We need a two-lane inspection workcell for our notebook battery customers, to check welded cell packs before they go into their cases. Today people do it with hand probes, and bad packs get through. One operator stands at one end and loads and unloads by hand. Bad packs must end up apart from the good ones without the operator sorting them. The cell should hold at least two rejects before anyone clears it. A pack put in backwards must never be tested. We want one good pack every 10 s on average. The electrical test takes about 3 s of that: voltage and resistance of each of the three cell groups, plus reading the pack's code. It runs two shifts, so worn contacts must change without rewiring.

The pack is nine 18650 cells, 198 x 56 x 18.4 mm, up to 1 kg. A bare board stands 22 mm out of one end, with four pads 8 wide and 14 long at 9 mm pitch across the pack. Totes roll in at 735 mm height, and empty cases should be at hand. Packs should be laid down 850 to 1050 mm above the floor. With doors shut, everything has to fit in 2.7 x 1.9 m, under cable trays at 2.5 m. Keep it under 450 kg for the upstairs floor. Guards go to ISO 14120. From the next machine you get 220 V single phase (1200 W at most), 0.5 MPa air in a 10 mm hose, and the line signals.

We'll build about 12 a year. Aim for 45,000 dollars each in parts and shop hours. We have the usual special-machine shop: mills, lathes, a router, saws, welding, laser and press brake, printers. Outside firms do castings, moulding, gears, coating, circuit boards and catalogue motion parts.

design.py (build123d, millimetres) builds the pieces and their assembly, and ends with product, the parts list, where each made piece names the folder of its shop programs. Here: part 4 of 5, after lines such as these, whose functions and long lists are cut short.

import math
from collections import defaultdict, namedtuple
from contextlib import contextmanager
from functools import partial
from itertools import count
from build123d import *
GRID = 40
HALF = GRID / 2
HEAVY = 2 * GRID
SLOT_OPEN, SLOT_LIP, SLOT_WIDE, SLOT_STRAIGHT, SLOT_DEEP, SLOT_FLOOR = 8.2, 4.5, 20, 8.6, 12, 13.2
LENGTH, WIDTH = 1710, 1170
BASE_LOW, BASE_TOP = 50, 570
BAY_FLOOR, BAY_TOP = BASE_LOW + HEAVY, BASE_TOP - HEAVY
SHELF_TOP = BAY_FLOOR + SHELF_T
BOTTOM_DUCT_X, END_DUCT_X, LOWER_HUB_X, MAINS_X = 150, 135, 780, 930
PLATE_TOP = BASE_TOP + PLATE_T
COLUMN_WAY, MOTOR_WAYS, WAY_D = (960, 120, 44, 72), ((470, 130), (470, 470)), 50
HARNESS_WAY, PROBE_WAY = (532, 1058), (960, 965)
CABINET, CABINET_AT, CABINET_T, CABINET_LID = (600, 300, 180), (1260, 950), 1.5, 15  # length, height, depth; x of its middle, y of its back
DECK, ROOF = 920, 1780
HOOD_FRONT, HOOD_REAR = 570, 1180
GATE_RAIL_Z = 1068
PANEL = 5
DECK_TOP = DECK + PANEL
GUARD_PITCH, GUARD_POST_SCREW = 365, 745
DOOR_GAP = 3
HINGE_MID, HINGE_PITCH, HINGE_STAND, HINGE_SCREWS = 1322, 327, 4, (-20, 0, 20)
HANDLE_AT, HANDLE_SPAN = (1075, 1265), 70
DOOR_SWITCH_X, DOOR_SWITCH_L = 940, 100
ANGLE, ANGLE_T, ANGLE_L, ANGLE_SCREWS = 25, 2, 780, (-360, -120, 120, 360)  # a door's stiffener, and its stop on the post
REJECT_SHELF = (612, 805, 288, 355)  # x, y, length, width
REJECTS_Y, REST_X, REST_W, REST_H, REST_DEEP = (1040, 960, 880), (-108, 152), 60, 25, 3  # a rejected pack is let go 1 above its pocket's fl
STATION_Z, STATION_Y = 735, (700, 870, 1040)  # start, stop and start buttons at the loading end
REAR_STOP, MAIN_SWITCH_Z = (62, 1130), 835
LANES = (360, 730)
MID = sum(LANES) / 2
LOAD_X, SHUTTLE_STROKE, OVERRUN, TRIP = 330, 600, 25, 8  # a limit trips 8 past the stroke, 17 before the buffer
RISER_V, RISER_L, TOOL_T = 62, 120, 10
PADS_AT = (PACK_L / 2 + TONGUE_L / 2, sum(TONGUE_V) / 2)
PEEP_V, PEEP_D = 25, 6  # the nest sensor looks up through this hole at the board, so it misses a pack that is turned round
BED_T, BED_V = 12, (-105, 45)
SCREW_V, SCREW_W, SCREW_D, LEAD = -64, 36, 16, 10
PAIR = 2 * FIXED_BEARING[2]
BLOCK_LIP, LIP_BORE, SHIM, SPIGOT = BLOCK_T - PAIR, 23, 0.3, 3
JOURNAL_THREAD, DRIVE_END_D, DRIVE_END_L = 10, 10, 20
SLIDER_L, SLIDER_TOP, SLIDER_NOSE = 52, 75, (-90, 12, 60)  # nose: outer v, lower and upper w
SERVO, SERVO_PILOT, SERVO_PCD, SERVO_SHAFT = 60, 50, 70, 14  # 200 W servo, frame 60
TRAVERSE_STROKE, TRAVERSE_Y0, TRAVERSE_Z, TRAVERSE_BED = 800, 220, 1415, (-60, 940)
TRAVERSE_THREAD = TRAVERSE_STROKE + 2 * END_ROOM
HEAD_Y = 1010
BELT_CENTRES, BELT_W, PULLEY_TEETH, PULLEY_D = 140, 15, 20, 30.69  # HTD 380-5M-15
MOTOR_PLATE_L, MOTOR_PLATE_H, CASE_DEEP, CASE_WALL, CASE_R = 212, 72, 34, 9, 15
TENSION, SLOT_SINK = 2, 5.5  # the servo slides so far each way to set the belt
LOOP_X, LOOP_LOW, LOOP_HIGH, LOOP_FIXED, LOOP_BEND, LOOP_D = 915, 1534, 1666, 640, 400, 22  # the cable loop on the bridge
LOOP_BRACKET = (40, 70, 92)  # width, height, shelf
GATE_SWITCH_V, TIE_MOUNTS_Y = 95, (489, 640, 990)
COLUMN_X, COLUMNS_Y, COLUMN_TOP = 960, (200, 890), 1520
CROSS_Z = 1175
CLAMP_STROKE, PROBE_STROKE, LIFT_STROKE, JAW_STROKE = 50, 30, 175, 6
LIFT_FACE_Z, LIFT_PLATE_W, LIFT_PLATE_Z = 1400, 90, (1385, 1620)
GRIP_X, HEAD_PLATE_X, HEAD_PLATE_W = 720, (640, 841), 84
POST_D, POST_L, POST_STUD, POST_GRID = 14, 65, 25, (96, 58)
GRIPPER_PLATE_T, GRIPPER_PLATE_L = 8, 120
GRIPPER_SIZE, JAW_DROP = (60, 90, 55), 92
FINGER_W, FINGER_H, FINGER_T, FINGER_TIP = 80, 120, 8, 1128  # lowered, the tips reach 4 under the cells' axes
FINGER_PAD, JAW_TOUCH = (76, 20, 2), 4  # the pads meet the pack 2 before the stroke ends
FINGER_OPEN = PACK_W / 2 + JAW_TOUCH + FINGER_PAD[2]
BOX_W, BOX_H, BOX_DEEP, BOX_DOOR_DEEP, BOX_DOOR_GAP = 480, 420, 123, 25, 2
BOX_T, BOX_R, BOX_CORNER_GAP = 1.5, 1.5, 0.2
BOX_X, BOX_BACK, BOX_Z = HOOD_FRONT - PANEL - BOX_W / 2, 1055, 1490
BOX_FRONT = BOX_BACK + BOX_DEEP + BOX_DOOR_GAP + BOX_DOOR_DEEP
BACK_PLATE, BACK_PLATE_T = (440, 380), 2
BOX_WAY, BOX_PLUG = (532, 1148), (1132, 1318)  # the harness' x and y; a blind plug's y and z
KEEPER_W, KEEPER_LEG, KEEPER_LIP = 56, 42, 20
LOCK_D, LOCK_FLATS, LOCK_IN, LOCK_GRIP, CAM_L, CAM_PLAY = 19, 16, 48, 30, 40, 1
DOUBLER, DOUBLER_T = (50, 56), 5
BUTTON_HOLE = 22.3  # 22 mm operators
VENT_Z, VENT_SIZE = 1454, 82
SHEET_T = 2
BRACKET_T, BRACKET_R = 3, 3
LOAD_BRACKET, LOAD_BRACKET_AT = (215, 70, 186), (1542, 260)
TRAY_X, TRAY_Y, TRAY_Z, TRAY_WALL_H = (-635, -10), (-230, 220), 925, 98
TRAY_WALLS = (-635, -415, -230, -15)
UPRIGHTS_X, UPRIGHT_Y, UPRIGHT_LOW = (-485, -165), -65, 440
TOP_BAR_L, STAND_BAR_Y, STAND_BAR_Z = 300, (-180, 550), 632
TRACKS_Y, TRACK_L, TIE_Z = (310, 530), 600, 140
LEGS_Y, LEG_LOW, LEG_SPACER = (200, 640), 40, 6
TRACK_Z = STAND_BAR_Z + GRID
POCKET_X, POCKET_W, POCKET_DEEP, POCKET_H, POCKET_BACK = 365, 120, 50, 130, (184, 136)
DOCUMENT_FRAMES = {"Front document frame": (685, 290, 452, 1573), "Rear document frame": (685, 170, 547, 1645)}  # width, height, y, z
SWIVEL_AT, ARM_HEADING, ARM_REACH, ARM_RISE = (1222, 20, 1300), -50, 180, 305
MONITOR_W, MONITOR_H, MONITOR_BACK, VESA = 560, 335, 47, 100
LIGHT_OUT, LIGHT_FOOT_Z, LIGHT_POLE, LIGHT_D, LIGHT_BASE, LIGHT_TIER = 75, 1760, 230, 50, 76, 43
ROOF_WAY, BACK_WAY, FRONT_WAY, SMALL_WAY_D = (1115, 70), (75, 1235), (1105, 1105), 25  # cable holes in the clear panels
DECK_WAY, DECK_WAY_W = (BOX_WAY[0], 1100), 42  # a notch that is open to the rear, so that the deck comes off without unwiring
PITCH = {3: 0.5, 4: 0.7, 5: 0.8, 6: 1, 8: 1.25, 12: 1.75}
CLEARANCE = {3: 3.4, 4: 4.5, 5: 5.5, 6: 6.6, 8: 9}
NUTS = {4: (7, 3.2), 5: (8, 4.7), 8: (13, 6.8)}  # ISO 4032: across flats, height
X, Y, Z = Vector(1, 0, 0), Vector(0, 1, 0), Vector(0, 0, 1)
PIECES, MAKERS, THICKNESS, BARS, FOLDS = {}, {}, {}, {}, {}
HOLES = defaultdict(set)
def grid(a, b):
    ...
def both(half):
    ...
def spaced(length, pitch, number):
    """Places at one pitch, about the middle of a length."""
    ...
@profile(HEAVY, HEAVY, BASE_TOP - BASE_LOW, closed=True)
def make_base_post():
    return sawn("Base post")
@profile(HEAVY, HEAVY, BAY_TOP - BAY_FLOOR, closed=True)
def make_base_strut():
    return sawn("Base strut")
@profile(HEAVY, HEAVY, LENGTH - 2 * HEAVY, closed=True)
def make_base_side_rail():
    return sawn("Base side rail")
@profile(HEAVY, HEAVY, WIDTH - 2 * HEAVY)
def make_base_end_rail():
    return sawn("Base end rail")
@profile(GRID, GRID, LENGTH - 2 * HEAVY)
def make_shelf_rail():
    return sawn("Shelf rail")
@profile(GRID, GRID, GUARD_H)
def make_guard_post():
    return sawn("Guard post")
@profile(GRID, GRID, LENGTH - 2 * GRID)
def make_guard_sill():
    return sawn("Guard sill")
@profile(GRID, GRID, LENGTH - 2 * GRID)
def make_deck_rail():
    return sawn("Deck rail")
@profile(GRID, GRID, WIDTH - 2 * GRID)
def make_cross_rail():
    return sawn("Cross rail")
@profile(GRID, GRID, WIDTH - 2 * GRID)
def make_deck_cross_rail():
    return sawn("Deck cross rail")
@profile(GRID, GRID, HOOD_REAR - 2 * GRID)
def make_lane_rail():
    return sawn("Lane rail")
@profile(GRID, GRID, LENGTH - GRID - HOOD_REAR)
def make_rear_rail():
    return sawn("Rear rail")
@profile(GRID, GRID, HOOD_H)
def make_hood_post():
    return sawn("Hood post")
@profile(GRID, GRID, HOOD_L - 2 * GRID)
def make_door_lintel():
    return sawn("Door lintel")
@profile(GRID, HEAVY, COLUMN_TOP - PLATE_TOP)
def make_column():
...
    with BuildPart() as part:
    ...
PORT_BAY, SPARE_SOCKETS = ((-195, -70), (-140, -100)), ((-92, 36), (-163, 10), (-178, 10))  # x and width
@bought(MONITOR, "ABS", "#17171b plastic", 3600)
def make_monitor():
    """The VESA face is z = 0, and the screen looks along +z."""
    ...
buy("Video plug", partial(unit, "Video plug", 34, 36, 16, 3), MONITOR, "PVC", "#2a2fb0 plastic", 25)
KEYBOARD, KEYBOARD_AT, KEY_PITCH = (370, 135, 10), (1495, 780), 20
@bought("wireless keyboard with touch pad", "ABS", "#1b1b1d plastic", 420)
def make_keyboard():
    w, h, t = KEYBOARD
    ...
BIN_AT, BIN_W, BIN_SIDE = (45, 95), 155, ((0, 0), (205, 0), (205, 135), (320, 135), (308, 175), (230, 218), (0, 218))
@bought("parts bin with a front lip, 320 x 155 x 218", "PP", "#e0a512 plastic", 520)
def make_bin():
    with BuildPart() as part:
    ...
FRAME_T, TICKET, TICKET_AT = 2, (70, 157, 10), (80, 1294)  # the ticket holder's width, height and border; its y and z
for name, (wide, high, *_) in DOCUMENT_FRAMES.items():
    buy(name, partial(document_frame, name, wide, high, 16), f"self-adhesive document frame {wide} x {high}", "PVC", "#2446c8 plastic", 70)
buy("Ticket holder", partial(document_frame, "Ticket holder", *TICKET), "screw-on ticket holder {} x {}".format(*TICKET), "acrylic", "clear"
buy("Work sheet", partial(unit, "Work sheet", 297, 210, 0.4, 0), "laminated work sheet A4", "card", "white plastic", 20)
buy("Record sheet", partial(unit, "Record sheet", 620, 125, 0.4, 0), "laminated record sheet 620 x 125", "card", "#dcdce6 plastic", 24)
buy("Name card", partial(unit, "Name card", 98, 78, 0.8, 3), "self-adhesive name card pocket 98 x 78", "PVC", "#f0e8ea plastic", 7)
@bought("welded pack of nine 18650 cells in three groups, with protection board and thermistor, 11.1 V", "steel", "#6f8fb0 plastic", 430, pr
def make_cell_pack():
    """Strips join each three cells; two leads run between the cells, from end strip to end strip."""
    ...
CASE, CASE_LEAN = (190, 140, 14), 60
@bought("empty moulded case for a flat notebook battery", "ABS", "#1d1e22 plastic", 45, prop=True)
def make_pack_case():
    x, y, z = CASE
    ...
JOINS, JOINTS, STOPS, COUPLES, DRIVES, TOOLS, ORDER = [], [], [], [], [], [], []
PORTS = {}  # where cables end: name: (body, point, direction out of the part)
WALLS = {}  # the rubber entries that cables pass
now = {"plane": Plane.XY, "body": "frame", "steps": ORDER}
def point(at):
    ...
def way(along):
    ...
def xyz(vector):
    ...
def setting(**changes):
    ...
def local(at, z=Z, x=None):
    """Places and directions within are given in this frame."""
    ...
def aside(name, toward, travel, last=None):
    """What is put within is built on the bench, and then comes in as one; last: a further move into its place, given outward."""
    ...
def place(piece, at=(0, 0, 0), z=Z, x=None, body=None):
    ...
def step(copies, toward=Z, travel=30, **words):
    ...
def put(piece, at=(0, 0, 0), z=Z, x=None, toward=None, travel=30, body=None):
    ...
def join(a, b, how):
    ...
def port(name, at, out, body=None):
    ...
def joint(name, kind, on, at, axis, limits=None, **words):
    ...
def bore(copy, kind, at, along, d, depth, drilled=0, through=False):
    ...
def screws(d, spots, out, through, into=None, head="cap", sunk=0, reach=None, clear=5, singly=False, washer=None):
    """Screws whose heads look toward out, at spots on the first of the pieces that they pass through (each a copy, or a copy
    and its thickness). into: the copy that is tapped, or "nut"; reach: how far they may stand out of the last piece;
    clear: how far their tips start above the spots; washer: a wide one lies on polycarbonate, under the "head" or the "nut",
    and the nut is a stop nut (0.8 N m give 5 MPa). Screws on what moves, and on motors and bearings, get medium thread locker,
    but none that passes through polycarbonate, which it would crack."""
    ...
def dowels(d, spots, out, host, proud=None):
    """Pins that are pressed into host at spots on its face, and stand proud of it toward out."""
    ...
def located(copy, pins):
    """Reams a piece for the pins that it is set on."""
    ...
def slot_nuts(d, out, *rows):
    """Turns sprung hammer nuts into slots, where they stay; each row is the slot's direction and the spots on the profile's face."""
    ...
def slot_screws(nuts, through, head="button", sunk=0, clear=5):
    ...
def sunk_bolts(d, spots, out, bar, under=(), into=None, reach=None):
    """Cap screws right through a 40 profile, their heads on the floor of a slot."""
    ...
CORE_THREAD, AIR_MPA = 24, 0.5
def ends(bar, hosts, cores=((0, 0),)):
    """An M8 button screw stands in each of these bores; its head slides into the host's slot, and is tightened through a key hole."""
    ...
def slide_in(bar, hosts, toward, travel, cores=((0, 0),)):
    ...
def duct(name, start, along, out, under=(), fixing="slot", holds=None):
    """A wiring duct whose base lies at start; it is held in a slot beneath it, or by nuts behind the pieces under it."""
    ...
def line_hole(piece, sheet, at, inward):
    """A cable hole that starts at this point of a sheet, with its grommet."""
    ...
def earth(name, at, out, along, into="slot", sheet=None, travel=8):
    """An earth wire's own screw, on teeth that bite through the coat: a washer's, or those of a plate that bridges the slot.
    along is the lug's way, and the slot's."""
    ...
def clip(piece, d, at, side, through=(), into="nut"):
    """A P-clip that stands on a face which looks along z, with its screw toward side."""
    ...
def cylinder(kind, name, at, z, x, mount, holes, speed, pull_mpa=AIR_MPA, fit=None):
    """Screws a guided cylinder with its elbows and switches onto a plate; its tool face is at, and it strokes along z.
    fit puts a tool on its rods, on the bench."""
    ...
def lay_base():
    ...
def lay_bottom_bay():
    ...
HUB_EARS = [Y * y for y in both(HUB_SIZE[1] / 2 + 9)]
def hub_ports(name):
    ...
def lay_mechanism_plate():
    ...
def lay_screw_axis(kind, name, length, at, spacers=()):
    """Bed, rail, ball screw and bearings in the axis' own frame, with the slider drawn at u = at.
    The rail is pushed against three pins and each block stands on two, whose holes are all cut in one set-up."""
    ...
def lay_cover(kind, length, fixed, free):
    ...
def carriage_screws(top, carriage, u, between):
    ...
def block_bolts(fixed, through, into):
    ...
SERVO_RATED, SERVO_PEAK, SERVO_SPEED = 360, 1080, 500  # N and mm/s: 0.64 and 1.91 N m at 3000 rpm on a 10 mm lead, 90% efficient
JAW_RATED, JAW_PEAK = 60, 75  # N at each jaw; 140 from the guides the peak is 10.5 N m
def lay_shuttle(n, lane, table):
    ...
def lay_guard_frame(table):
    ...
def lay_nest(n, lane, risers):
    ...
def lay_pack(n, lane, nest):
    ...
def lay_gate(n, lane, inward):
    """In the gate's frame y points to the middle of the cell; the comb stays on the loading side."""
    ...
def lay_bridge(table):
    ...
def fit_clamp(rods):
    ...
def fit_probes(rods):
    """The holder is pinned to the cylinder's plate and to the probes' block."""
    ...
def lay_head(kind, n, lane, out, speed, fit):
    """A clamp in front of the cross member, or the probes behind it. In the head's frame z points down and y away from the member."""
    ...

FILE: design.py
def lay_traverse(columns):
    name, at = "traverse", HEAD_Y - TRAVERSE_Y0
    with local((COLUMN_X - HALF - BED_T, TRAVERSE_Y0, TRAVERSE_Z), -X, Y):
        nuts = slot_nuts(6, Z, (Y, [(y + s - TRAVERSE_Y0, v, -BED_T) for y in COLUMNS_Y for s in both(HALF) for v in (-18, 35)]))
        with aside("traverse axis", Z, 30):
            bed, carriages, slider, pins, _, fixed, free = lay_screw_axis("Traverse", name, TRAVERSE_THREAD, at)
            _, hangers, _, _ = dowels(6, [(y - TRAVERSE_Y0, 12, -BED_T) for y in COLUMNS_Y], -Z, bed, 6)  # it hangs on these while its screws go in
            for column, spot in zip(columns, hangers):
                bore(column, "plain", spot, -Z, 6.2, 8)
            back = -PAIR - SPIGOT - TOOL_T
            put("Bearing spacer", (-PAIR, SCREW_V, SCREW_W), -X, travel=35)
            wall = put("Motor plate", (back, SCREW_V, SCREW_W), X, Y, toward=-X, travel=35)
            block_bolts(fixed, [], wall)
            with local((back + TOOL_T, SCREW_V + BELT_CENTRES, SCREW_W), -X, -Y):
                motor, shaft = place("Traverse servo", x=-X), place("Servo shaft", body="traverse motor")
                step([motor, shaft], -Z, 35)
                offset = SERVO_PCD / math.sqrt(2)
                screws(5, [(x, y, TOOL_T - SLOT_SINK) for x, y in grid(offset, offset)], Z, [(None, TOOL_T - SLOT_SINK), (motor, SERVO_FLANGE)], "nut", clear=10, singly=True)
                joint("traverse motor", "hinge", "frame", (0, 0, 0), -Z)
                for plug, z in zip(("motor", "encoder"), PLUGS_AT):
                    port(f"{name} {plug}", (-SERVO / 2 - 12, 0, -z), -X)
        slot_screws(nuts, [bed], "cap", 6.5)
        wheels = (("Screw pulley", 0, "traverse screw", DRIVE_END_D), ("Motor pulley", BELT_CENTRES, "traverse motor", SERVO_SHAFT))
        with aside("belt drive", -X, 25):
            pulleys = [place(piece, (back - 1, SCREW_V + v, SCREW_W), -X, -Y, body) for piece, v, body, _ in wheels]
            step(pulleys)
            belt = place("Belt", (back - 1 - PULLEY_HUB_L - PULLEY_FLANGE - PULLEY_FACE / 2, SCREW_V + BELT_CENTRES / 2, SCREW_W), X, Y)
            now["steps"].append({"put": [belt.name], "in_place": "wound"})  # the endless belt is laid over the two loose pulleys
        for wheel, (_, v, body, d) in zip(pulleys, wheels):
            with local((back - 1, SCREW_V + v, SCREW_W), -X, -Y), setting(body=body):
                bore(wheel, "tap", (0, PULLEY_HUB / 2, PULLEY_HUB_L / 2), -Y, 4, (PULLEY_HUB - d) / 2 + 1)
                put("Set screw", (0, d / 2 + 4.5, PULLEY_HUB_L / 2), Y, travel=10)
        COUPLES.append({"follows": "traverse motor", "drive": "traverse screw", "between": [pulleys[1].name, pulleys[0].name], "belt": belt.name})
        DRIVES.append({"joint": name, "by": [motor.name, shaft.name], "rated": SERVO_RATED, "peak": SERVO_PEAK, "speed": SERVO_SPEED})
        with local((back - CASE_DEEP - PANEL, SCREW_V, SCREW_W), X, Y):
            case = put("Belt case", (0, 0, PANEL), toward=-Z, travel=40)
            lid = put("Belt case lid", toward=-Z, travel=10)
            screws(4, [(BELT_CENTRES / 2 + x, y, 0) for x, y in grid(BELT_CENTRES / 2, MOTOR_PLATE_H - CASE_WALL)], -Z, [lid, case], wall)
        lay_cover("Traverse", TRAVERSE_THREAD, fixed, free)
        with setting(body=name):
            back_plate = located(put("Lift plate", (at, 0, SLIDER_TOP), x=Y), pins)
            carriage_screws(back_plate, carriages[0], at, slider)
    size = CYLINDERS["Lift"]
    lift_x = COLUMN_X - HALF - BED_T - SLIDER_TOP - TOOL_T - size.thick / 2
    clip("Loop clip", LOOP_D, (LOOP_X, LOOP_FIXED, LOOP_LOW - clip_sizes(LOOP_D)[0]), X, into=bed)
    with setting(body=name):
        behind, shelf = lift_x + size.thick / 2 + TOOL_T, LOOP_HIGH - clip_sizes(LOOP_D)[0]
        bracket = put("Loop bracket", (behind, HEAD_Y, shelf - LOOP_BRACKET[1] / 2), X, Y, travel=10)
        screws(4, [(behind + SHEET_T, HEAD_Y, LIFT_PLATE_Z[1] - z) for z in (8, 28)], X, [bracket], back_plate, "button", reach=8)
        clip("Loop clip", LOOP_D, (LOOP_X, HEAD_Y, shelf), X, [bracket])
        rods = cylinder("Lift", "lift", (lift_x, HEAD_Y, LIFT_FACE_Z), -Z, -Y, back_plate, (30, size.length - 24), 200)
    with local((GRIP_X, HEAD_Y, LIFT_FACE_Z)), setting(body="lift"):
        arm = put("Head plate", (0, 0, -TOOL_T), toward=-Z, travel=10)
        screws(5, [(lift_x - GRIP_X + x, y, -TOOL_T) for y, x in grid(*size.tool)], -Z, [arm], rods, reach=8)
        posts = [place("Gripper post", (x, y, -TOOL_T - POST_L)) for x, y in grid(*POST_GRID)]
        step(posts, -Z, 30)
        for x, y in grid(*POST_GRID):
            bore(arm, "plain", (x, y, 0), -Z, CLEARANCE[8], TOOL_T, through=True)
        step([place("Post nut", (x, y, 0)) for x, y in grid(*POST_GRID)], Z, 20)
        top = -TOOL_T - POST_L - GRIPPER_PLATE_T
        with aside("gripper", -Z, 20), local((0, 0, top)):
            hand = place("Gripper body")
            jaws = [place("Gripper jaw", x=X * side, body=f"jaw {i}") for i, side in ((1, 1), (2, -1))]
            step([hand, *jaws])
            lid = put("Gripper plate")
            screws(5, [(x, y, GRIPPER_PLATE_T) for x, y in grid(40, 50)], Z, [lid], hand)
            for i, (jaw, side) in enumerate(zip(jaws, (1, -1)), 1):
                tip = FINGER_TIP - LIFT_FACE_Z - top
                with local((0, 0, 0), x=X * side), setting(body=f"jaw {i}"):
                    finger = put("Finger", (0, FINGER_OPEN, tip), Y, -X)
                    screws(5, [(x, FINGER_OPEN + FINGER_T, tip + FINGER_H - 12) for x in both(8)], Y, [finger], jaw, "button")
                    join(put("Finger pad", (0, FINGER_OPEN, tip + FINGER_PAD[1] / 2), -Y, X, travel=5), finger, "glue")
                    joint(f"jaw {i}", "slide", "lift", (0, FINGER_OPEN, 10 - GRIPPER_SIZE[2]), -Y, (0, JAW_STROKE))
            for end, z in (("in", -12), ("out", -28)):
                seat = Vector(GRIPPER_SIZE[0] / 2, 6, z)
                bore(hand, "tap", seat, -X, 5, 4)
                put("Flow elbow", seat, X, -Y, travel=8)
                port(f"jaw air {end}", seat + X * ELBOW_AXIS - Y * ELBOW_REACH, -Y)
                reed = Vector(REED - GRIPPER_SIZE[0] / 2, *GRIPPER_REEDS[end])  # one tells open, the other a pack in the grip
                join(put("Reed switch", reed, -X, Z, travel=8), hand, "clamp")
                port(f"jaw reed {end}", reed - X * REED, -X)
            TOOLS.append({"on": hand.name, "at": xyz(point((0, 0, tip))), "payload_kg": 1})
        for post, (x, y) in zip(posts, grid(*POST_GRID)):
            screws(6, [(x, y, top)], -Z, [lid], post)
    DRIVES.append({"joint": "jaw 1", "by": [hand.name, jaws[0].name], "rated": 2 * JAW_RATED, "peak": 2 * JAW_PEAK, "speed": 50})
    COUPLES.append({"follows": "jaw 2", "drive": "jaw 1", "ratio": 1, "between": [jaws[1].name, jaws[0].name], "unit": True})


def lay_inner_fittings(table):
    with local((COLUMN_X + HALF, MID, CROSS_Z + HALF), X, Z):
        nuts = slot_nuts(5, Z, (Y, HUB_EARS))
        slot_screws(nuts, [(put("Sensor hub"), EAR_T)])
        hub_ports("upper hub")
    duct("Column duct", (COLUMN_X, COLUMNS_Y[0] - GRID, PLATE_TOP + 5), Z, -Y, holds=(200, 460, 880))
    duct("Bridge duct", (COLUMN_X, COLUMNS_Y[1] + GRID, COLUMN_TOP - 10 - DUCTS["Bridge duct"][0]), Z, Y)
    duct("Cross duct", (COLUMN_X, MID - DUCTS["Cross duct"][0] / 2, CROSS_Z + GRID), Y, Z)
    duct("Corner duct", (HALF, WIDTH - GRID, PLATE_TOP + GRID + 5), Z, -Y)
    _, foot, height = LOAD_BRACKET
    with local((*LOAD_BRACKET_AT, PLATE_TOP + height / 2), -Y):
        with aside("test load", Y, 15):
            bracket = put("Load bracket")
            middle = Vector(24, height / 2 - FAN / 2 - 6, 0)
            bore(bracket, "plain", middle, Z, FAN - 8, BRACKET_T, through=True)
            blower = put("Load fan", middle + Z * BRACKET_T)
            screws(4, [middle + (x, y, BRACKET_T + FAN_DEEP) for x, y in grid(FAN_HOLES, FAN_HOLES)], Z, [(blower, FAN_DEEP), bracket], "nut")
            port("load fan", middle + (FAN / 2, 0, BRACKET_T + FAN_DEEP / 2), X)
            for n, x in ((1, -85), (2, -42)):
                resistor = put("Load resistor", (x, 12, 0), -Z)
                screws(4, [(x, 12 + y, -EAR_T) for y in both(62)], -Z, [(resistor, EAR_T), bracket], "nut", "button")
                port(f"load {n}", (x, -43, -16), -Y)
        screws(6, [(x, BRACKET_T - height / 2, foot - 20) for x in both(80)], Y, [bracket], table)
    join(put("Bin", (*BIN_AT, PLATE_TOP), travel=45), table, "rests")


def lay_hood(deck_rails):
    sides, faces = (HALF, WIDTH - HALF), (HOOD_FRONT + HALF, HOOD_REAR - HALF)
    with aside("hood frame", Z, 800):
        posts = {(x, y): place("Hood post", (x, y, DECK)) for x in faces for y in sides}
        step(posts.values())
        rails = {}
        for x in faces:
            for z, toward, travel in ((GATE_RAIL_Z, -Z, 175), (ROOF - HALF, Z, 45)):
                rails[x, z] = place("Cross rail", (x, GRID, z), Y)
                slide_in(rails[x, z], [posts[x, y] for y in sides], toward, travel)
        for y in sides:
            slide_in(place("Door lintel", (HOOD_FRONT + GRID, y, ROOF - HALF), X), [posts[x, y] for x in faces], Z, 45)
    for rail, y in zip(deck_rails, sides):
        sunk_bolts(8, [(x, y, DECK - GRID) for x in faces], -Z, rail, reach=22)
        for x in faces:
            bore(posts[x, y], "core", (x, y, DECK), Z, 8, CORE_THREAD)
    earth("deck rail", (HOOD_REAR - 2 * HEAVY, WIDTH - GRID, DECK - HALF), -Y, X)
    earth("hood", (faces[1], WIDTH - GRID, DECK + 100), -Y, -Z)
    top, x = GATE_RAIL_Z + HALF, HOOD_FRONT + 2 + GATE_SWITCH[1] / 2
    for n, y in enumerate((LANES[0] - GATE_SWITCH_V, LANES[1] + GATE_SWITCH_V), 1):  # each reads its shut gate through the hood's front
        nuts = slot_nuts(5, Z, (Y, [(faces[0], y + s, top) for s in both(13)]))
        slot_screws(nuts, [(put("Gate switch", (x, y, top), x=Y, travel=10), GATE_SWITCH[2])])
        port(f"gate switch {n}", (x, y + GATE_SWITCH[0] / 2, top + GATE_SWITCH[2] / 2), Y)
    for y in TIE_MOUNTS_Y:
        join(put("Tie mount", (x, y, top), travel=5), rails[faces[0], GATE_RAIL_Z], "glue")


def panel(piece, at, out, x, rows, toward=None, travel=10, fit=None, path=None):
    """A clear panel on hammer nuts; fit equips it on the bench first; toward: where its last move comes from; path: its moves, from its place outward."""
    nuts = slot_nuts(5, out, *rows)
    if fit:
        with aside(piece.lower(), out, 60, toward * 4 if toward else None):
            sheet = put(piece, at, out, x)
            fit(sheet)
    elif path:
        sheet = place(piece, at, out, x)
        now["steps"].append({"put": [sheet.name], "path": [xyz(move) for move in path]})
    else:
        sheet = put(piece, at, out, x, toward, travel)
    slot_screws(nuts, [sheet])
    return sheet

def operator_button(piece, name, sheet, at, out):
    t = THICKNESS[sheet.piece]
    bore(sheet, "plain", at, -out, BUTTON_HOLE, t, through=True)
    put(piece, at, out)
    put(f"{piece} contacts", Vector(at) - out * t, out, toward=-out, travel=18)
    port(name, Vector(at) - out * (t + 44), -out)


def fit_station_guard(guard):  # the operator stands here, between the track stand and the far corner
    for piece, name, y in zip(("Start button", "Stop button", "Start button"), ("start 1", "stop 1", "start 2"), STATION_Y):
        operator_button(piece, name, guard, (-PANEL, y, STATION_Z), -X)


def lay_rear_deck():
    """It goes on before the hood, and lies on rails along all four edges and twice between."""
    along = [(x, y, DECK) for x in (1230, 1440, 1650) for y in (HALF, WIDTH - HALF)]
    across = [(x, y, DECK) for x in (HOOD_REAR - HALF, LENGTH - HALF) for y in spaced(WIDTH, 440, 3)]
    panel("Rear deck", (HOOD_REAR + 1, 0, DECK), Z, X, [(X, along), (Y, across)])


def lay_reject_shelf():
    """Three rests, each with a sensor that looks at its pack's end; when all are taken, a bad pack goes back to the operator in its nest."""
    x0, y0, length, width = REJECT_SHELF
    nuts = slot_nuts(5, Z, (X, [(x0 + x, y, DECK) for x in (18, length - 18) for y in (y0 + HALF, WIDTH - HALF)]))
    with aside("reject shelf", Y, width + 20, last=Z * 4):
        shelf = put("Reject shelf", (x0, y0, DECK))
        for n, y in enumerate(REJECTS_Y, 1):
            rest = put("Reject rest", (GRIP_X, y, DECK_TOP), travel=10)
            screws(5, [(GRIP_X + x, y, DECK) for x in both(70)], -Z, [shelf], rest, "button")
            with local((GRIP_X + REST_X[1] - 4 - EYE[1] / 2, y, DECK_TOP + REST_H), x=Y):
                screws(5, [(x, 0, EYE[2]) for x in both(9)], Z, [(put("Nest sensor", travel=10), EYE[2])], rest, "button", reach=8)
                port(f"reject {n}", (EYE[0] / 2, 0, EYE[2] / 2), X)
    slot_screws(nuts, [shelf], clear=60)


def lay_guards():
    levels = (PLATE_TOP + HALF, DECK - HALF)
    stations = [LENGTH / 2 + i * GUARD_PITCH for i in range(-2, 3)]
    rows = [(X, [(x, y, DECK) for x in (70, 270, 470) for y in (HALF, WIDTH - HALF)] + [(x, y, DECK) for x in (70, 520) for y in (*LANES, MID)])]
    deck = panel("Loading deck", (0, 0, DECK), Z, X, rows, path=[-X * 70, Y * 240, Z * 60])  # it comes off past the harness and the tray
    for lane in LANES:
        bore(deck, "plain", (LOAD_X + PADS_AT[0], lane + PEEP_V, DECK), Z, 10, PANEL, through=True)
    switch_at = Vector(LENGTH - HALF, WIDTH, MAIN_SWITCH_Z)
    switch_nuts = slot_nuts(5, Y, (Z, [switch_at + Z * z for z in both(MAIN_SWITCH[1] / 2 + 6)]))
    guards = []
    for piece, x, y, out in (("Near guard", 0, 0, -Y), ("Far guard", LENGTH, WIDTH, Y)):
        guards.append(panel(piece, (x, y, PLATE_TOP), out, Z.cross(out), [(X, [(s, y, z) for s in stations for z in levels]),
                                                                        (Z, [(s, y, GUARD_POST_SCREW) for s in (HALF, LENGTH - HALF)])]))
    slot_screws(switch_nuts, [(put("Main switch", switch_at + Y * PANEL, Y, -X), EAR_T), guards[1]])
    for name, x in (("in", 25), ("outlets", 0), ("drives", -25)):
        port(f"main switch {name}", switch_at + (x, PANEL + 25, -MAIN_SWITCH[1] / 2), -Z)
    for piece, x, out, fit in (("Station guard", 0, -X, fit_station_guard), ("End guard", LENGTH, X, None)):
        panel(piece, (x, WIDTH / 2, PLATE_TOP), out, Z.cross(out), [(Y, [(x, WIDTH / 2 + i * 460, z) for i in (-1, 0, 1) for z in levels]),
                                                                   (Z, [(x, y, GUARD_POST_SCREW) for y in (HALF, WIDTH - HALF)])], fit=fit)
    with local((POCKET_X, -PANEL, PLATE_TOP + 2), -Y):
        with aside("side pocket", Z, 10):
            back = put("Pocket back", (0, 30, 0))
            sides = [put("Pocket side", (x, 0, PANEL), -X, Z, Z) for x in (PANEL - POCKET_W / 2, POCKET_W / 2)]
            floor = put("Pocket floor", (0, PANEL, PANEL), -Y, X, Z)
            front = put("Pocket front", (0, 0, PANEL + POCKET_DEEP))
        for side in sides:
            for other in (back, floor, front):
                join(side, other, "glue")
        join(back, guards[0], "glue")
    join(put("Keyboard", (KEYBOARD_AT[0], -PANEL, KEYBOARD_AT[1]), -Y), guards[0], "glue")  # hook-and-loop tape


def door_frame(n):
    """The far door is the near one, turned about the middle of the hood."""
    return local((HOOD_FRONT + HOOD_REAR, WIDTH, 0), x=-X) if n == 2 else local((0, 0, 0))


def lay_door(n):
    """A switch with its magnet at the top and at the foot, a stiffener along the free edge and a stop behind it:
    the door can't be bent open, in or out, while both switches read shut."""
    name = f"door {n}"
    pin_at = Vector(HOOD_FRONT + GRID + DOOR_GAP / 2, -HINGE_STAND, HINGE_MID)
    levels = [i * HINGE_PITCH for i in (-1, 0, 1)]
    reach, latch, middle = HALF + DOOR_GAP / 2, HOOD_REAR - GRID, (DECK + ROOF - GRID) / 2
    with door_frame(n):
        seats = []
        for end, z, out in (("top", ROOF - GRID, -Z), ("foot", DECK, Z)):
            at = Vector(DOOR_SWITCH_X, HALF, z)
            nuts = slot_nuts(5, out, (X, [at + X * x for x in both(38)]))
            switch = put("Door switch", at, -out, X * -out.Z, out, 10)
            slot_screws(nuts, [(switch, SWITCH_H)])
            for lead, x in (("in", 20), ("out", -20)):
                port(f"{name} {end} {lead}", at + (x, 18, 0) + out * SWITCH_H / 2, Y)
            seats.append(at + Y * (PANEL - HALF) + out * 18)
        nuts = slot_nuts(5, -X, (Z, [(latch, HALF, middle + z) for z in ANGLE_SCREWS]))
        slot_screws(nuts, [(put("Door stop", (latch, PANEL, middle), x=Y, toward=-X, travel=10), ANGLE_T)], clear=ANGLE)
        nuts = [slot_nuts(5, -Y, (Z, [(HOOD_FRONT + HALF, 0, HINGE_MID + z + s) for s in HINGE_SCREWS])) for z in levels]
        with aside(name, -Y, 40), setting(body=name):
            door = put("Door", (HOOD_FRONT + GRID + DOOR_GAP, PANEL, DECK + DOOR_GAP), -Y)
            leaves = []
            for z in levels:
                flap = place("Door hinge flap", pin_at + Z * z)
                leaves.append(place("Door hinge leaf", pin_at + Z * z, body="frame"))
                step([flap, leaves[-1]], -Y, 10)
                screws(5, [pin_at + (reach, HINGE_STAND - 2, z + s) for s in HINGE_SCREWS], -Y, [(flap, 2), door], "nut", "button", washer="nut")
            heel = latch - ANGLE - DOOR_GAP
            stiffener = put("Door stiffener", (heel, PANEL, middle), x=Y, toward=Y, travel=10)
            screws(5, [(heel - 15, 0, middle + z) for z in ANGLE_SCREWS], -Y, [door, (stiffener, ANGLE_T)], "nut", "button", washer="head")
            handle = put("Door handle", (HANDLE_AT[0], 0, HANDLE_AT[1]), -Y, Z)
            screws(5, [(HANDLE_AT[0], PANEL, HANDLE_AT[1] + z) for z in both(HANDLE_SPAN / 2)], Y, [door], handle, "button", reach=11, washer="head")
            for seat in seats:
                target = put("Switch actuator", seat, Y)
                screws(4, [seat + (x, -PANEL, 0) for x in both(28)], -Y, [door], target, "button", reach=6, washer="head")
        for row, leaf in zip(nuts, leaves):
            slot_screws(row, [(leaf, 2)])
        joint(name, "hinge", "frame", pin_at, -Z, (0, 174), holds_by="hand")  # shut, it is held by the switches' magnets
    STOPS.append({"joint": name, "at": 0, "between": [target.name, switch.name]})


BOX_BOLTS = (-180, -15, 15, 180)


def lay_control_box(front, nuts):
    """In the box's frame z points out of its open side, y is up, and the hood lies toward -x."""
    with local((BOX_X, BOX_BACK, BOX_Z), Y, -X):
        wall = BOX_W / 2
        rim = BOX_DEEP + BOX_DOOR_GAP / 2
        with aside("control box", X, 20):
            box = put("Control box")
            lift = BOX_T + BOSS_L
            corners = [Vector(x, y, 0) for x, y in grid(BACK_PLATE[0] - 30, BACK_PLATE[1] - 30)]
            for corner in corners:
                join(put("Weld boss", corner + Z * BOX_T, travel=BOX_DEEP), box, "weld")
            doublers = []
            for side in (-1, 1):
                at = (BOX_T - wall, side * (BOX_H / 2 - BOX_T - DOUBLER[1] / 2), WIDTH - HALF - BOX_BACK)
                doublers.append(put("Box doubler", at, X, Z * side, Z, 60))
                join(doublers[-1], box, "weld")
            floor = Vector(130 - wall, BOX_T - BOX_H / 2, 80)
            join(put("Weld boss", floor, Y, travel=10), box, "weld")
            with aside("back plate", Z, BOX_DEEP), local((0, 0, lift)):
                sheet = put("Back plate")
                rail = put("Mounting rail", (0, 100, BACK_PLATE_T))
                screws(4, [(x, 100, BACK_PLATE_T + 1) for x in (-180, 0, 180)], Z, [(rail, 1), sheet], "nut", "button")
                for piece, (x, size, *_) in MODULES.items():
                    join(put(piece, (x, 100, BACK_PLATE_T + DIN_H), toward=-X, travel=DIN_L / 2 + x + size[0] / 2), rail, "clamp")
                    for end, y in (("top", 1), ("bottom", -1)):
                        ways = [(along, size[2] - deep) for deep in (22, 32) for along in spaced(2 * x, 9, size[0] // 10)]
                        for i, (along, z) in enumerate(ways):
                            port(f"{piece} {end} {i}", (along, 100 + y * size[1] / 2, BACK_PLATE_T + DIN_H + z), Y * y)
            screws(5, [corner + Z * (lift + BACK_PLATE_T) for corner in corners], Z, [sheet], head="button", reach=8)
            earth("box", floor + Y * BOSS_L, Y, -X, None)
            middle = Vector(wall, VENT_Z - BOX_Z, BOX_DEEP / 2)
            bore(box, "plain", middle, -X, VENT_SIZE - 22, BOX_T, through=True)
            vent = put("Box vent", middle, X, Z)
            screws(4, [middle + (-BOX_T, y, z) for y, z in grid(VENT_SIZE - 14, VENT_SIZE - 14)], -X, [box], vent, "button")
            for out, z in ((Y, 60), (-Y, BOX_WAY[1] - BOX_BACK)):
                line_hole("Box grommet", box, Vector(BOX_X - BOX_WAY[0], 0, z) + out * BOX_H / 2, -out)
            spare = Vector(wall, BOX_PLUG[1] - BOX_Z, BOX_PLUG[0] - BOX_BACK)
            bore(box, "plain", spare, -X, BLIND_PLUG_D, BOX_T, through=True)
            put("Blind plug", spare - X * BOX_T, X, travel=6)
        _, _, spots = nuts
        with setting(plane=Plane.XY):
            for doubler, spot in zip(doublers, (spots[0], spots[3])):
                slot_screws((6, -X, [spot]), [doubler, box, front])
        face = BOX_FRONT - BOX_BACK
        keeper = put("Lock keeper", (BOX_T - wall, 0, face - LOCK_GRIP + CAM_PLAY + BRACKET_T - KEEPER_LEG / 2), X, Y, travel=10)
        with setting(plane=Plane.XY):
            slot_screws((6, -X, spots[1:3]), [keeper, box, front], clear=KEEPER_LIP + 5)
        lock = Vector(LOCK_IN - wall, 0, face)
        pin_at = Vector(wall + HINGE_STAND, 0, rim)
        with aside("box door", Z, 60, last=X * 18), setting(body="box door"):
            door = put("Box door", (0, 0, face), -Z, toward=Z)
            operator_button("Stop button", "stop 2", door, (60, -160, face), Z)
            operator_button("Reset button", "reset", door, (-20, -160, face), Z)
            with local(lock, x=-X):
                plug = place("Lock plug", body="lock")
                barrel = place("Lock barrel")
                step([barrel, plug], Z, 35)
                put("Lock nut", (0, 0, -BOX_T), -Z, travel=32)
                with setting(body="lock"):
                    put("Lock cam", (0, 0, -LOCK_GRIP), toward=-Z, travel=4)
                    screws(4, [(0, 0, -LOCK_GRIP - 2)], -Z, [(None, 0)], plug, "button")
                joint("lock", "hinge", "box door", (0, 0, 0), Z, (0, 90), holds_by=[barrel.name, plug.name])
        for y in both(160):
            leaf = place("Box hinge leaf", pin_at + Y * y, -Y, Z)
            flap = place("Box hinge flap", pin_at + Y * y, -Y, Z, "box door")
            step([leaf, flap], X, 10)
            for copy, sheet, z, body in ((leaf, box, -10, "frame"), (flap, door, 10, "box door")):
                with setting(body=body):
                    screws(4, [pin_at + (2 - HINGE_STAND, y + s, z) for s in both(12)], X, [(copy, 2), sheet], "nut", "button")
        joint("box door", "hinge", "frame", pin_at, Y, (0, 165), holds_by="hand", after={"lock": 90})


ROOF_DUCT_X = HOOD_FRONT + 55


def fit_roof(roof):
    line_hole("Hood grommet", roof, (*ROOF_WAY, ROOF), Z)
    duct("Roof duct", (ROOF_DUCT_X, 0, ROOF + PANEL), Y, Z, [roof], "nut", (150, WIDTH / 2, WIDTH - 150))
    with local((*SUPPLY_AT, ROOF + PANEL)):
        supply = put("Power supply")
        screws(4, [(x, y, -PANEL) for x, y in grid(SUPPLY_SIZE[0] - 60, 60)], -Z, [roof], supply, "button")
        for name, y, z in (("mains", 25, 30), ("plus", -10, 52), ("minus", -25, 45)):
            port(f"supply {name}", (SUPPLY_SIZE[0] / 2 + 14, y, z), X)


def fit_hood_back(back):  # an emergency stop within reach of the keyboard and the near door
    operator_button("Stop button", "stop 3", back, (HOOD_REAR + PANEL, *REAR_STOP), X)
    line_hole("Monitor grommet", back, (HOOD_REAR, *BACK_WAY), X)


def lay_hood_panels():
    top = [WIDTH / 2 + i * 145 for i in (-3, -1, 1, 3)]
    gate_rail, post = (125, MID, 990), (1195, 1615)
    far = WIDTH - HALF
    box_nuts = slot_nuts(6, -X, (Z, [(HOOD_FRONT, far, BOX_Z + z) for z in BOX_BOLTS]))
    duct_low = DECK_TOP + 1
    duct_nuts = slot_nuts(5, -X, (Z, [(HOOD_FRONT, far, duct_low + s) for s in (40, DUCTS["Box duct"][0] - 40)]))
    arm_nuts = slot_nuts(6, X, (Z, [(HOOD_REAR, HALF, SWIVEL_AT[2] + z) for z in both(60)]))
    sheets = []
    for piece, x, out, posts, fit in (("Hood front", HOOD_FRONT, -X, [HALF], None), ("Hood back", HOOD_REAR, X, [HALF, far], fit_hood_back)):
        rows = [(Y, [(x, y, ROOF - HALF) for y in top] + [(x, y, GATE_RAIL_Z) for y in gate_rail]), (Z, [(x, y, z) for y in posts for z in post])]
        sheets.append(panel(piece, (x, 0, DECK_TOP), out, Z.cross(out), rows, Z, 250, fit))
    front, back = sheets
    line_hole("Hood grommet", front, (HOOD_FRONT, *FRONT_WAY), -X)
    panel("Roof", (HOOD_FRONT, 0, ROOF), Z, X, [(Y, [(x, y, ROOF) for x in (HOOD_FRONT + HALF, HOOD_REAR - HALF) for y in (100, WIDTH / 2, WIDTH - 100)])], fit=fit_roof)
    lay_control_box(front, box_nuts)
    duct("Box duct", (HOOD_FRONT - PANEL, far, duct_low), Z, -X, [front], duct_nuts)
    for (name, (_, _, y, z)), sheet, x, out in zip(DOCUMENT_FRAMES.items(), sheets, (HOOD_FRONT - PANEL, HOOD_REAR + PANEL), (-X, X)):
        items = [(name, y, z)] + ([("Work sheet", y + s, z) for s in both(152)] if sheet is front else [("Record sheet", y, z)])
        if sheet is front:
            items += [("Name card", 912 + a, 1625 + b) for a, b in grid(106, 86)]
        for piece, y, z in items:
            join(put(piece, (x, y, z), out, Z.cross(out), travel=5), sheet, "glue")  # adhesive tape
    with local((HOOD_FRONT - PANEL, *TICKET_AT), -X, -Y):
        width, height, border = TICKET
        screws(4, [(x, y, FRAME_T) for x, y in grid(width - border, height - border)], Z, [(put("Ticket holder", travel=5), FRAME_T)], front, "button", reach=6)
    with local((HOOD_FRONT + HALF, WIDTH + LIGHT_OUT, LIGHT_FOOT_Z)):
        nuts = slot_nuts(5, Y, (Z, [(0, -LIGHT_OUT, z) for z in (-22, -55)]))
        pole = place("Light pole")
        step([pole, place("Light base", (0, 0, LIGHT_POLE)), *[place(tier, (0, 0, LIGHT_POLE + LIGHT_BASE + i * LIGHT_TIER)) for i, tier in enumerate((*TIERS, "Light cap"))]], Y)
        slot_screws(nuts, [(pole, LIGHT_BRACKET_T)])
        port("stack light", (0, 0, -LIGHT_BRACKET_T), -Z)
    heading = X.rotate(Axis.Z, ARM_HEADING)
    knuckle_at = Vector(SWIVEL_AT) + heading * ARM_REACH + Z * ARM_RISE
    base, arm = place("Arm base", SWIVEL_AT), place("Arm", SWIVEL_AT, x=heading, body="swivel")
    knuckle, head = place("Arm knuckle", knuckle_at, body="swivel"), place("Arm head", knuckle_at, body="tilt")
    step([base], X)
    slot_screws(arm_nuts, [(base, ARM_PLATE_T), back])
    step([arm, place("Arm cover", SWIVEL_AT, x=heading, body="swivel"), knuckle, head], Z, 35)
    joint("swivel", "hinge", "frame", SWIVEL_AT, Z, (-40, 40), holds_by=[base.name, arm.name])
    joint("tilt", "hinge", "swivel", knuckle_at + X * TILT_X, Y, (-10, 5), holds_by=[knuckle.name, head.name])
    with local(knuckle_at + X * MONITOR_BACK, X, Y), setting(body="tilt"):
        monitor = place("Monitor")
        step([monitor, place("Video plug", (-133, PORT_BAY[1][1] - 18, 4))])
        screws(4, [(x, y, -VESA_T) for x, y in grid(VESA, VESA)], -Z, [(head, VESA_T)], monitor)
        port("monitor video", (-133, PORT_BAY[1][1] - 36, 12), -Y)
        port("monitor mains", (20, -112, 8), -Y)


def corner_bracket(corner, x, z, slots):
    """Its legs lie along x and z from the corner; slots: the directions of the slots under them."""
    with local(corner, z, x):
        to_local = lambda along: now["plane"].to_local_coords(now["plane"].origin + along)
        nuts = [slot_nuts(6, out, (to_local(slot), [leg * HALF])) for out, leg, slot in ((Z, X, slots[0]), (X, Z, slots[1]))]
        bracket = put("Corner bracket", toward=(X + Z).normalized(), travel=15)
        for row in nuts:
            slot_screws(row, [(bracket, ANGLE_WALL)])

def lay_tray_stand():
    leg_x = -LEG_SPACER - HALF
    end_x = leg_x - HALF - TRACK_L
    levels = (BASE_LOW + HALF, BASE_TOP - HALF)
    nuts = [slot_nuts(6, -X, (Y, [(0, y, z)])) for y in LEGS_Y for z in levels]
    spacers = [put("Leg spacer", spots[0], -X, travel=10) for _, _, spots in nuts]
    with aside("track stand", -X, 20):
        outer, legs = [[place(piece, (x, y, LEG_LOW)) for y in LEGS_Y] for piece, x in (("Outer leg", end_x - HALF), ("Stand leg", leg_x))]
        bars = [place("Leg bar", (x, LEGS_Y[0] + HALF, TRACK_Z), Y) for x in (end_x - HALF, leg_x)]
        step(bars)
        for y, toward in zip(TRACKS_Y, (-Y, Y)):
            slide_in(place("Track rail", (end_x, y, TRACK_Z), X), bars, toward, 120)
        for bar, pair in zip(bars, (outer, legs)):
            ends(bar, pair)
        step(outer + legs, -Z, 45)
        for y, pair in zip(LEGS_Y, zip(outer, legs)):
            slide_in(place("Track rail", (end_x, y, TIE_Z), X), pair, -Z, 125)
        for leg in outer + legs:
            x, y, _ = leg.plane.origin
            bore(leg, "core", (x, y, LEG_LOW), Z, 8, CORE_THREAD + 4)
            with aside(f"foot under {leg.name.lower()}", -Z, 30):
                step([place("Stand foot stud", (x, y, STAND_FOOT_H)), place("Stand foot base", (x, y, STAND_FOOT_H))])
                put("Nut M8", (x, y, LEG_LOW - NUTS[8][1]), travel=35)
    for i, (spacer, (_, _, spots)) in enumerate(zip(spacers, nuts)):
        sunk_bolts(6, [spots[0] - X * (LEG_SPACER + GRID)], -X, legs[i // 2], [spacer], reach=SLOT_DEEP - 0.5)
    for y in TRACKS_Y:
        with local((end_x, y, TRACK_Z + HALF)):
            nuts = slot_nuts(5, Z, (X, [(x, 0, 0) for x in (12, TRACK_L - 12)]))
            channel = place("Roller channel")
            step([channel, *[place("Roller", (x, 0, ROLLER_Z), Y) for x in ROLLERS_AT]])
            slot_screws(nuts, [(channel, 2)])
    top = STAND_BAR_Z + HALF
    bars_x = (UPRIGHTS_X[0] - GRID, UPRIGHTS_X[1] + GRID)
    for x in bars_x:
        bar = put("Stand bar", (x, STAND_BAR_Y[0], STAND_BAR_Z), Y, toward=-Z, travel=10)
        join(put("End cap", (x, STAND_BAR_Y[0], STAND_BAR_Z), -Y, travel=15), bar, "press")
        for y in TRACKS_Y:
            corner_bracket((x, y - HALF, top), -Y, Z, (Y, X))
    arm_z = TRAY_Z - HALF
    with aside("tray frame", -Y, 130):
        uprights = [place("Tray upright", (x, UPRIGHT_Y, UPRIGHT_LOW)) for x in UPRIGHTS_X]
        arms = [place("Tray arm", (x, UPRIGHT_Y - HALF, arm_z), Y) for x in UPRIGHTS_X]
        step(arms)
        slide_in(place("Tray tie", (UPRIGHTS_X[0] + HALF, UPRIGHT_Y + GRID, arm_z), X), arms, -Y, 85)
        for upright, arm in zip(uprights, arms):
            slide_in(upright, (None, arm), -Y, 45)
    for x, out in zip(UPRIGHTS_X, (-X, X)):
        corner_bracket(Vector(x, UPRIGHT_Y, top) + out * HALF, out, Z, (Y, Z))
        corner_bracket(Vector(x, UPRIGHT_Y - HALF, STAND_BAR_Z) + out * HALF, -out, -Y, (Z, Y))
    floor = panel("Tray floor", (0, 0, TRAY_Z), Z, X, [(Y, [(x, UPRIGHT_Y + y, TRAY_Z) for x in UPRIGHTS_X for y in (20, TOP_BAR_L - 28)])])
    level = TRAY_Z + PANEL
    back = put("Tray back", (0, TRAY_Y[1], level), -Y, toward=Z)
    join(back, floor, "glue")
    dividers = [put("Tray divider", (x, 0, level), X, toward=Z) for x in TRAY_WALLS]
    for divider in dividers:
        join(divider, floor, "glue")
        join(divider, back, "glue")
    join(put("Pack case", (-122, 100, level)), floor, "rests")
    lower = put("Pack case", (-488, 105, level), x=Y)
    join(lower, floor, "rests")
    join(put("Pack case", (-488, 105, level + CASE[2]), x=Y), lower, "rests")
    up = X.rotate(Axis.Y, 180 + CASE_LEAN)  # one case leans on the first divider
    heel = Vector(TRAY_WALLS[0] + PANEL + TRAY_WALL_H / math.tan(math.radians(CASE_LEAN)), 105, level)
    leaning = put("Pack case", heel + up * CASE[1] / 2, Y.cross(up), Y, Z)
    join(leaning, floor, "rests")
    join(leaning, dividers[0], "rests")


def lay_cell():
    lay_base()
    lay_bottom_bay()
    table = lay_mechanism_plate()
    lanes = list(enumerate(LANES, 1))
    risers = [lay_shuttle(n, lane, table) for n, lane in lanes]
    deck_rails = lay_guard_frame(table)
    nests = [lay_nest(n, lane, pair) for (n, lane), pair in zip(lanes, risers)]
    columns = lay_bridge(table)
    for (n, lane), nest, inward in zip(lanes, nests, (1, -1)):
        lay_gate(n, lane, inward)
        lay_head("Clamp", n, lane, -X, 150, fit_clamp)
        lay_head("Probe", n, lane, X, 50, fit_probes)
        lay_pack(n, lane, nest)
    lay_traverse(columns)
    lay_inner_fittings(table)
    lay_rear_deck()
    lay_hood(deck_rails)
    lay_reject_shelf()
    lay_guards()
    lay_hood_panels()
    for n in (1, 2):
        lay_door(n)
    lay_tray_stand()


lay_cell()

for name, holes in HOLES.items():
    for hole in sorted(holes):
        if hole.kind in ("tap", "core"):
            end = Vector(hole.at) + Vector(hole.along) * hole.depth
            PIECES[name].setdefault("threads", []).append({"male": False, "d": hole.d, "pitch": PITCH[hole.d], "from": list(hole.at), "to": xyz(end)})


# ---------------------------------------------------------------- cables and tubes

CABLES = []
BLACK, GREY, BLUE, WHITE, RED = "black rubber", "#8b919c plastic", "#1479e0 plastic", "#e4e6e6 plastic", "red plastic"
GREEN_YELLOW, YELLOW = "#8fb81e plastic", "#d8c22a plastic"  # earth; the safety circuits
On = namedtuple("On", "body at")


def cable(d, finish, *route):
    """A cable through corner points, rounded to three diameters and more. A name is a port, which the cable leaves straight;
    On(body, point) moves with that body."""
    corners = []
    for i, item in enumerate(route):
        if isinstance(item, str):
            body, at, out = PORTS[item]
            corners += [(body, at), (body, at + out * (2 * d + 6))][::1 if i == 0 else -1]
        else:
            corners.append((item.body, Vector(item.at)) if isinstance(item, On) else ("frame", Vector(item)))
    corners = [corner for corner, before in zip(corners, [None] + corners) if not before or (corner[1] - before[1]).length > 0.5]
    through = []
    for i, ((body, start), (next_body, end)) in enumerate(zip(corners, corners[1:])):
        along, length = (end - start).normalized(), (end - start).length
        cut = min(3.2 * d, 0.48 * length)
        first, last = i == 0, i == len(corners) - 2
        through.append([body, xyz(start + along * (0 if first else cut)), xyz(along)])
        through.append([next_body, xyz(end - along * (0 if last else cut)), xyz(along)])
    CABLES.append({"d": d, "finish": finish, "through": through})


def cable_tie(at, along, r):
    with local(at, along.normalized(), along.cross(Z).normalized()):
        turns = [X.rotate(Axis.Z, 90 * i) for i in range(5)]
        CABLES.append({"d": 3, "finish": BLACK, "through": [["frame", xyz(point(out * (r + 1.5))), xyz(way(Z.cross(out)))] for out in turns]})


def slot_near(name, start, wanted):
    """The slot of a duct that begins at start which lies nearest to the wanted place."""
    return min((start + s for s in duct_slots(name)), key=lambda s: abs(s - wanted))


column_slot = partial(slot_near, "Column duct", PLATE_TOP + 5)
cross_slot = partial(slot_near, "Cross duct", MID - DUCTS["Cross duct"][0] / 2)
end_slot = partial(slot_near, "End duct", (WIDTH - DUCTS["End duct"][0]) / 2)
roof_slot = partial(slot_near, "Roof duct", 0)
box_slot = partial(slot_near, "Box duct", DECK_TOP + 1)
corner_slot = partial(slot_near, "Corner duct", PLATE_TOP + GRID + 5)
column_ways = iter([(COLUMN_X + x, y) for y in range(96, 150, 8) for x in (-15, -10, -5, 0, 5)])
harness_lanes = sorted([(a, b) for a in (-16.5, -10.5, -3.5, 3.5, 10.5, 16.5) for b in spaced(0, 7, 4)], key=lambda lane: math.hypot(*lane))
side_ways = iter([(y, z) for y in both(10) for z in spaced(0, 15, 7)])
taken = defaultdict(count)  # how many cables lie in a duct, or end on a row of terminals
CROSS_LEVEL, UNDER_PLATE, ON_PLATE, ON_SHELF = column_slot(1255), BAY_TOP - 20, PLATE_TOP + 8, SHELF_TOP + 22
BOX_FLOOR = BOX_Z - BOX_H / 2


def at_port(name, lead=0):
    _, at, out = PORTS[name]
    return at + out * lead


def into_cross_duct(start):
    """From beside the cross member, up or down and in through the nearest slot."""
    y = cross_slot(start.Y)
    x = start.X if abs(start.X - COLUMN_X) > 45 else COLUMN_X + math.copysign(45, start.X - COLUMN_X)
    return [(x, y, CROSS_LEVEL), (COLUMN_X, y, CROSS_LEVEL)]


def down_the_bridge(low):
    """From within the cross duct, behind the near column, down its duct and through the plate to a height in the bay."""
    x, y = next(column_ways)
    k = next(taken["bridge"])
    out, behind, z = cross_slot(0) + DUCT_PITCH * (k % 2), COLUMN_X + 45 + 6 * (k // 4), CROSS_LEVEL + DUCT_PITCH * (k // 2 % 2)
    return [(COLUMN_X, out, z), (behind, out, z), (behind, y, z), (x, y, z), (x, y, low)]


def to_valve(n, end):
    name = f"valve {n} {end}"
    at = at_port(name, 45)
    return [(at.X, COLUMN_WAY[1], at.Z), at, name]


def to_hub(hub, i):
    name = f"{hub} hub {i}"
    at = at_port(name, 25)
    y = cross_slot(at.Y)
    return [(COLUMN_X, y, CROSS_LEVEL), (at.X, y, CROSS_LEVEL), at, name] if hub == "upper" else [at + Z * 10, name]


def terminal(row):
    """The next free terminal of a row in the control box."""
    return f"{row} {next(taken[row])}"


def in_box(row, grommet):
    """From just inside a grommet to a terminal in the control box."""
    name = row if row in PORTS else terminal(row)
    at = at_port(name, 22)
    z = grommet.Z + (12 + 5 * next(taken["box floor"]) if grommet.Z < BOX_Z < at.Z else 0)
    return [(grommet.X, grommet.Y, z), (at.X, at.Y, z), name]


def harness_lane(d):
    """Each cable has a lane of its own from the bay to the control box; the thick ones lie in the middle."""
    return harness_lanes.pop(0 if d > 4 else -1)


def duct_to_box(lane, low, row):
    """From a height in the duct on the far post, up into the control box."""
    inside = Vector(BOX_WAY[0] + lane[0], BOX_WAY[1] + lane[1], BOX_FLOOR + 28)
    return [(inside.X, inside.Y, low), inside, *in_box(row, inside)]


def up_to_box(lane, row):
    """From under the deck, through its notch and the duct's window."""
    window = DECK_TOP + 1 + sum(duct_slots("Box duct")[i] for i in DUCT_WINDOWS["Box duct"]) / 2
    x, y, z = DECK_WAY[0] + lane[0], DECK_WAY[1] + lane[1], window - lane[1]
    return [(x, y, DECK - 70), (x, y, z), *duct_to_box(lane, z, row)]


def bay_to_box(d, row):
    """From the front shelf straight up through the plate."""
    lane = harness_lane(d)
    x, y, z = HARNESS_WAY[0] + lane[0], HARNESS_WAY[1] + lane[1], ON_SHELF + 14 - lane[1]
    return [(x, HARNESS_WAY[1] - 130, z), (x, y, z), (x, y, PLATE_TOP + 50), *up_to_box(lane, row)]


def along_the_end(y):
    """From the front shelf into the end duct, and out of it by a slot of its own near the far end."""
    k = next(taken["end duct"])
    x, z, y, out = END_DUCT_X - 6.5 * (k % 3), ON_SHELF + 9 * (k // 3), end_slot(y), end_slot(760) + DUCT_PITCH * k
    return [(END_DUCT_X + 60, y, z), (x, y, z), (x, out, z), (END_DUCT_X + 60, out, z)]


def roof_to_box(y, row):
    """From the roof into its duct, along it and down into the control box."""
    k = next(taken["roof"])
    z, y, out = ROOF + 22 + 6 * k, roof_slot(y), roof_slot(BOX_BACK + 60)
    inside = Vector(BOX_WAY[0] + 12 - 6 * k, BOX_BACK + 60, BOX_Z + BOX_H / 2 - 28)
    return [(ROOF_DUCT_X + 60, y, z), (ROOF_DUCT_X, y, z), (ROOF_DUCT_X, out, z), (inside.X + 40, out, z), (inside.X, inside.Y, z - 20), inside, *in_box(row, inside)]


def through_entry(wall, d, at, out):
    """Pierces a rubber entry where its outer face is nearest to a point; gives a point on each side, the inner one first."""
    face = WALLS[wall].plane
    at = Vector(at) - out * (Vector(at) - face.origin).dot(out)
    bore(WALLS[wall], "plain", at - out * 2, out, d, CABINET_T + 4, through=True)
    return [at - out * (2 * d + 6), at + out * (2 * d + 8)]


def out_of_cabinet(d, name):
    """From a plug in the drive cabinet along its floor and through its side."""
    y, z = next(side_ways)
    start = at_port(name, 2 * d + 6)
    inner, outer = through_entry("side", d, (0, CABINET_AT[1] + SIDE_ENTRY[1] + z, SHELF_TOP + CABINET[1] / 2 + SIDE_ENTRY[0] + y), -X)
    return [name, (start.X, inner.Y, min(start.Z, inner.Z + 30)), (start.X - 12, inner.Y, inner.Z), inner, outer]


def to_drive(d, start, name):
    """From under the plate to a plug on top of a drive."""
    inner, outer = through_entry("top", d, at_port(name), Z)
    z = start[2]
    return [(start[0], CABINET_AT[1] - 90, z), (outer.X, CABINET_AT[1] - 40, z), (outer.X, outer.Y, z), outer, inner, name]


def lay_supply():
    """Mains, line signals and air come from the neighbouring machine in one wrapped bundle."""
    spine = [Vector(at) for at in ((-640, -30, 286), (-560, -35, 280), (-360, -45, 238), (-115, -50, 198), (-40, -50, 170))]
    cable(56, "bright aluminium", spine[0] + X * 50, *spine[1:])
    for at, along in ((spine[1], spine[2] - spine[0]), ((spine[1] + spine[2]) / 2, spine[2] - spine[1]), (spine[2], spine[3] - spine[1]), (spine[3], spine[4] - spine[2])):
        cable_tie(at, along, 28)

    def bundled(y, z):
        return [at + (0, y, z) for at in spine] + [(60, y - 42, 165 + z)]

    inside = BAY_FLOOR + 28
    cable(10, BLUE, *bundled(-8, 14), (118, -8, 205), (140, 25, 270), (150, 44, 350), (185, 48, 395), "air in")
    cable(10, BLUE, "air out", (535, 48, 385), (535, 52, 240), (570, 60, 215), (675, 63, 215), "manifold supply")
    flat, gap = SHELF_TOP + clip_sizes(MAINS_D)[0], LENGTH - HEAVY - 16

    def from_main_switch(name, shift):
        """Down the far post and into the bay, between the post and the drive cabinet."""
        start = at_port(f"main switch {name}")
        return [f"main switch {name}", (start.X, start.Y, BASE_TOP + 40 + 2 * shift), (gap - shift, start.Y, UNDER_PLATE - 5), (gap - shift, WIDTH - 50, UNDER_PLATE - 5)]

    cable(MAINS_D, BLACK, *bundled(-12, -8), (110, 14, inside), (803, 14, inside), (803, 100, inside), (MAINS_X, 100, inside), (MAINS_X, 200, flat), (MAINS_X, 915, flat),
          (gap, 915, flat), (gap, 1000, flat), *from_main_switch("in", 0)[::-1])
    beside = MAINS_X + 22
    cable(MAINS_D, BLACK, *from_main_switch("outlets", 14), (gap - 14, 990, flat), (gap - 14, 900, flat), (beside, 900, flat), (beside, OUTLETS_AT[1], flat), "outlet feed")
    for i in range(OUTLETS - 1):  # the feed is looped on from box to box
        feed = at_port("outlet feed") + X * i * OUTLET_PITCH
        cable(MAINS_D, BLACK, feed + X * OUTLET_W, feed + X * OUTLET_PITCH)
    for d, finish, shift, beside, name in ((8, BLACK, 28, 0, "Contactor-1 mains"), (3.5, GREEN_YELLOW, 38, 20, "earth bar 0")):
        end = at_port("Contactor-1 mains")
        inner, outer = through_entry("top", d, (end.X + beside, CABINET_AT[1] + TOP_ENTRY[1], 0), Z)
        within = [] if d == 8 else [(inner.X, inner.Y + 25, inner.Z - 12), (at_port(name).X, inner.Y + 25, inner.Z - 12)]
        cable(d, finish, *from_main_switch("drives", shift), (gap - shift, outer.Y, UNDER_PLATE - 5), (outer.X, outer.Y, UNDER_PLATE - 5), outer, inner, *within, name)
    cable(7, BLACK, *bundled(8, -12), (100, 5, inside), (100, 88, inside), (215, 88, inside), (215, end_slot(150), ON_SHELF), *along_the_end(150), *bay_to_box(7, "Controller bottom"))
    cable(7, GREY, *bundled(10, 8), (95, 5, inside + 20), (95, 92, inside + 20), (230, 92, inside + 20), (230, end_slot(175), ON_SHELF), *along_the_end(175),
          *bay_to_box(7, "Safety relay bottom"))
    alley, behind, left = 160, 520, 1000
    for outlet, name, shift in ((1, "Computer 0", 10), (3, "Instrument 0", 20)):
        start, end = at_port(f"outlet {outlet}"), at_port(name, 30)
        y = max(end.Y, behind) - shift
        cable(8, BLACK, f"outlet {outlet}", (start.X, alley - shift / 2, ON_SHELF), (left + shift, alley - shift / 2, ON_SHELF), (left + shift, y, ON_SHELF), (end.X, y, ON_SHELF), end, name)
    for n in (1, 2, 3):
        start, end = at_port("Contactor-1 load", 84), at_port(f"Servo drive-{n} mains")
        cable(7, BLACK, "Contactor-1 load", start, (start.X - 40, end.Y + 8 * n, start.Z - 4), (end.X, end.Y + 8 * n, start.Z - 4), f"Servo drive-{n} mains")
    for start, finish, rest, side in (("outlet 2", BLACK, "monitor mains", -4), ("Computer 1", GREY, "monitor video", 4)):
        x, y = next(column_ways)
        first, z, end = at_port(start, 55), column_slot(BACK_WAY[1]), at_port(rest, 50)
        cable(7, finish, start, first, (left - 15, first.Y, first.Z), (x, y, 300), (x, y, z), (COLUMN_X + 70, y, z),
              *[(HOOD_REAR + out, BACK_WAY[0] + side, BACK_WAY[1]) for out in both(50)], (1290, 10, 1235),
              On("swivel", (1305, -45, 1320)), On("swivel", (1320, -70, 1440)), On("swivel", (1352, -105, 1485)), On("tilt", (1368, (end.Y - 135) / 2, 1410)),
              On("tilt", (1375, end.Y, 1420)), On("tilt", (end.X - 6, end.Y, end.Z + 14)), rest)
    (x, y), z, first, end = next(column_ways), column_slot(1450), at_port("outlet 0", 30), at_port("supply mains", 45)
    roof = (ROOF_WAY[0], ROOF_WAY[1] - 5)
    cable(7, WHITE, "outlet 0", first, (first.X, 20, first.Z + 4), (1060, 20, first.Z + 4), (left - 15, 100, 220), (x, y, 300), (x, y, z), (COLUMN_X + 60, y, z),
          (HOOD_REAR - 50, 54, z + 22), (HOOD_REAR - 50, 54, ROOF - 120), (*roof, ROOF - 50), (*roof, end.Z + 5), end, "supply mains")
    for name, finish, y in (("supply plus", RED, 18), ("supply minus", BLACK, 24)):
        start = at_port(name, 60)
        cable(4, finish, name, start, (HOOD_REAR - 12, y, ROOF + 30), (HOOD_REAR - 40, y, ROOF + 16), (720, y, ROOF + 16), *roof_to_box(y, "Terminal strip top"))
    cable(14, WHITE, (HOOD_REAR - 50, 21, ROOF + 16), (725, 21, ROOF + 16))
    for x in (735, 800, 1060):
        cable_tie((x, 21, ROOF + 16), X, 7)
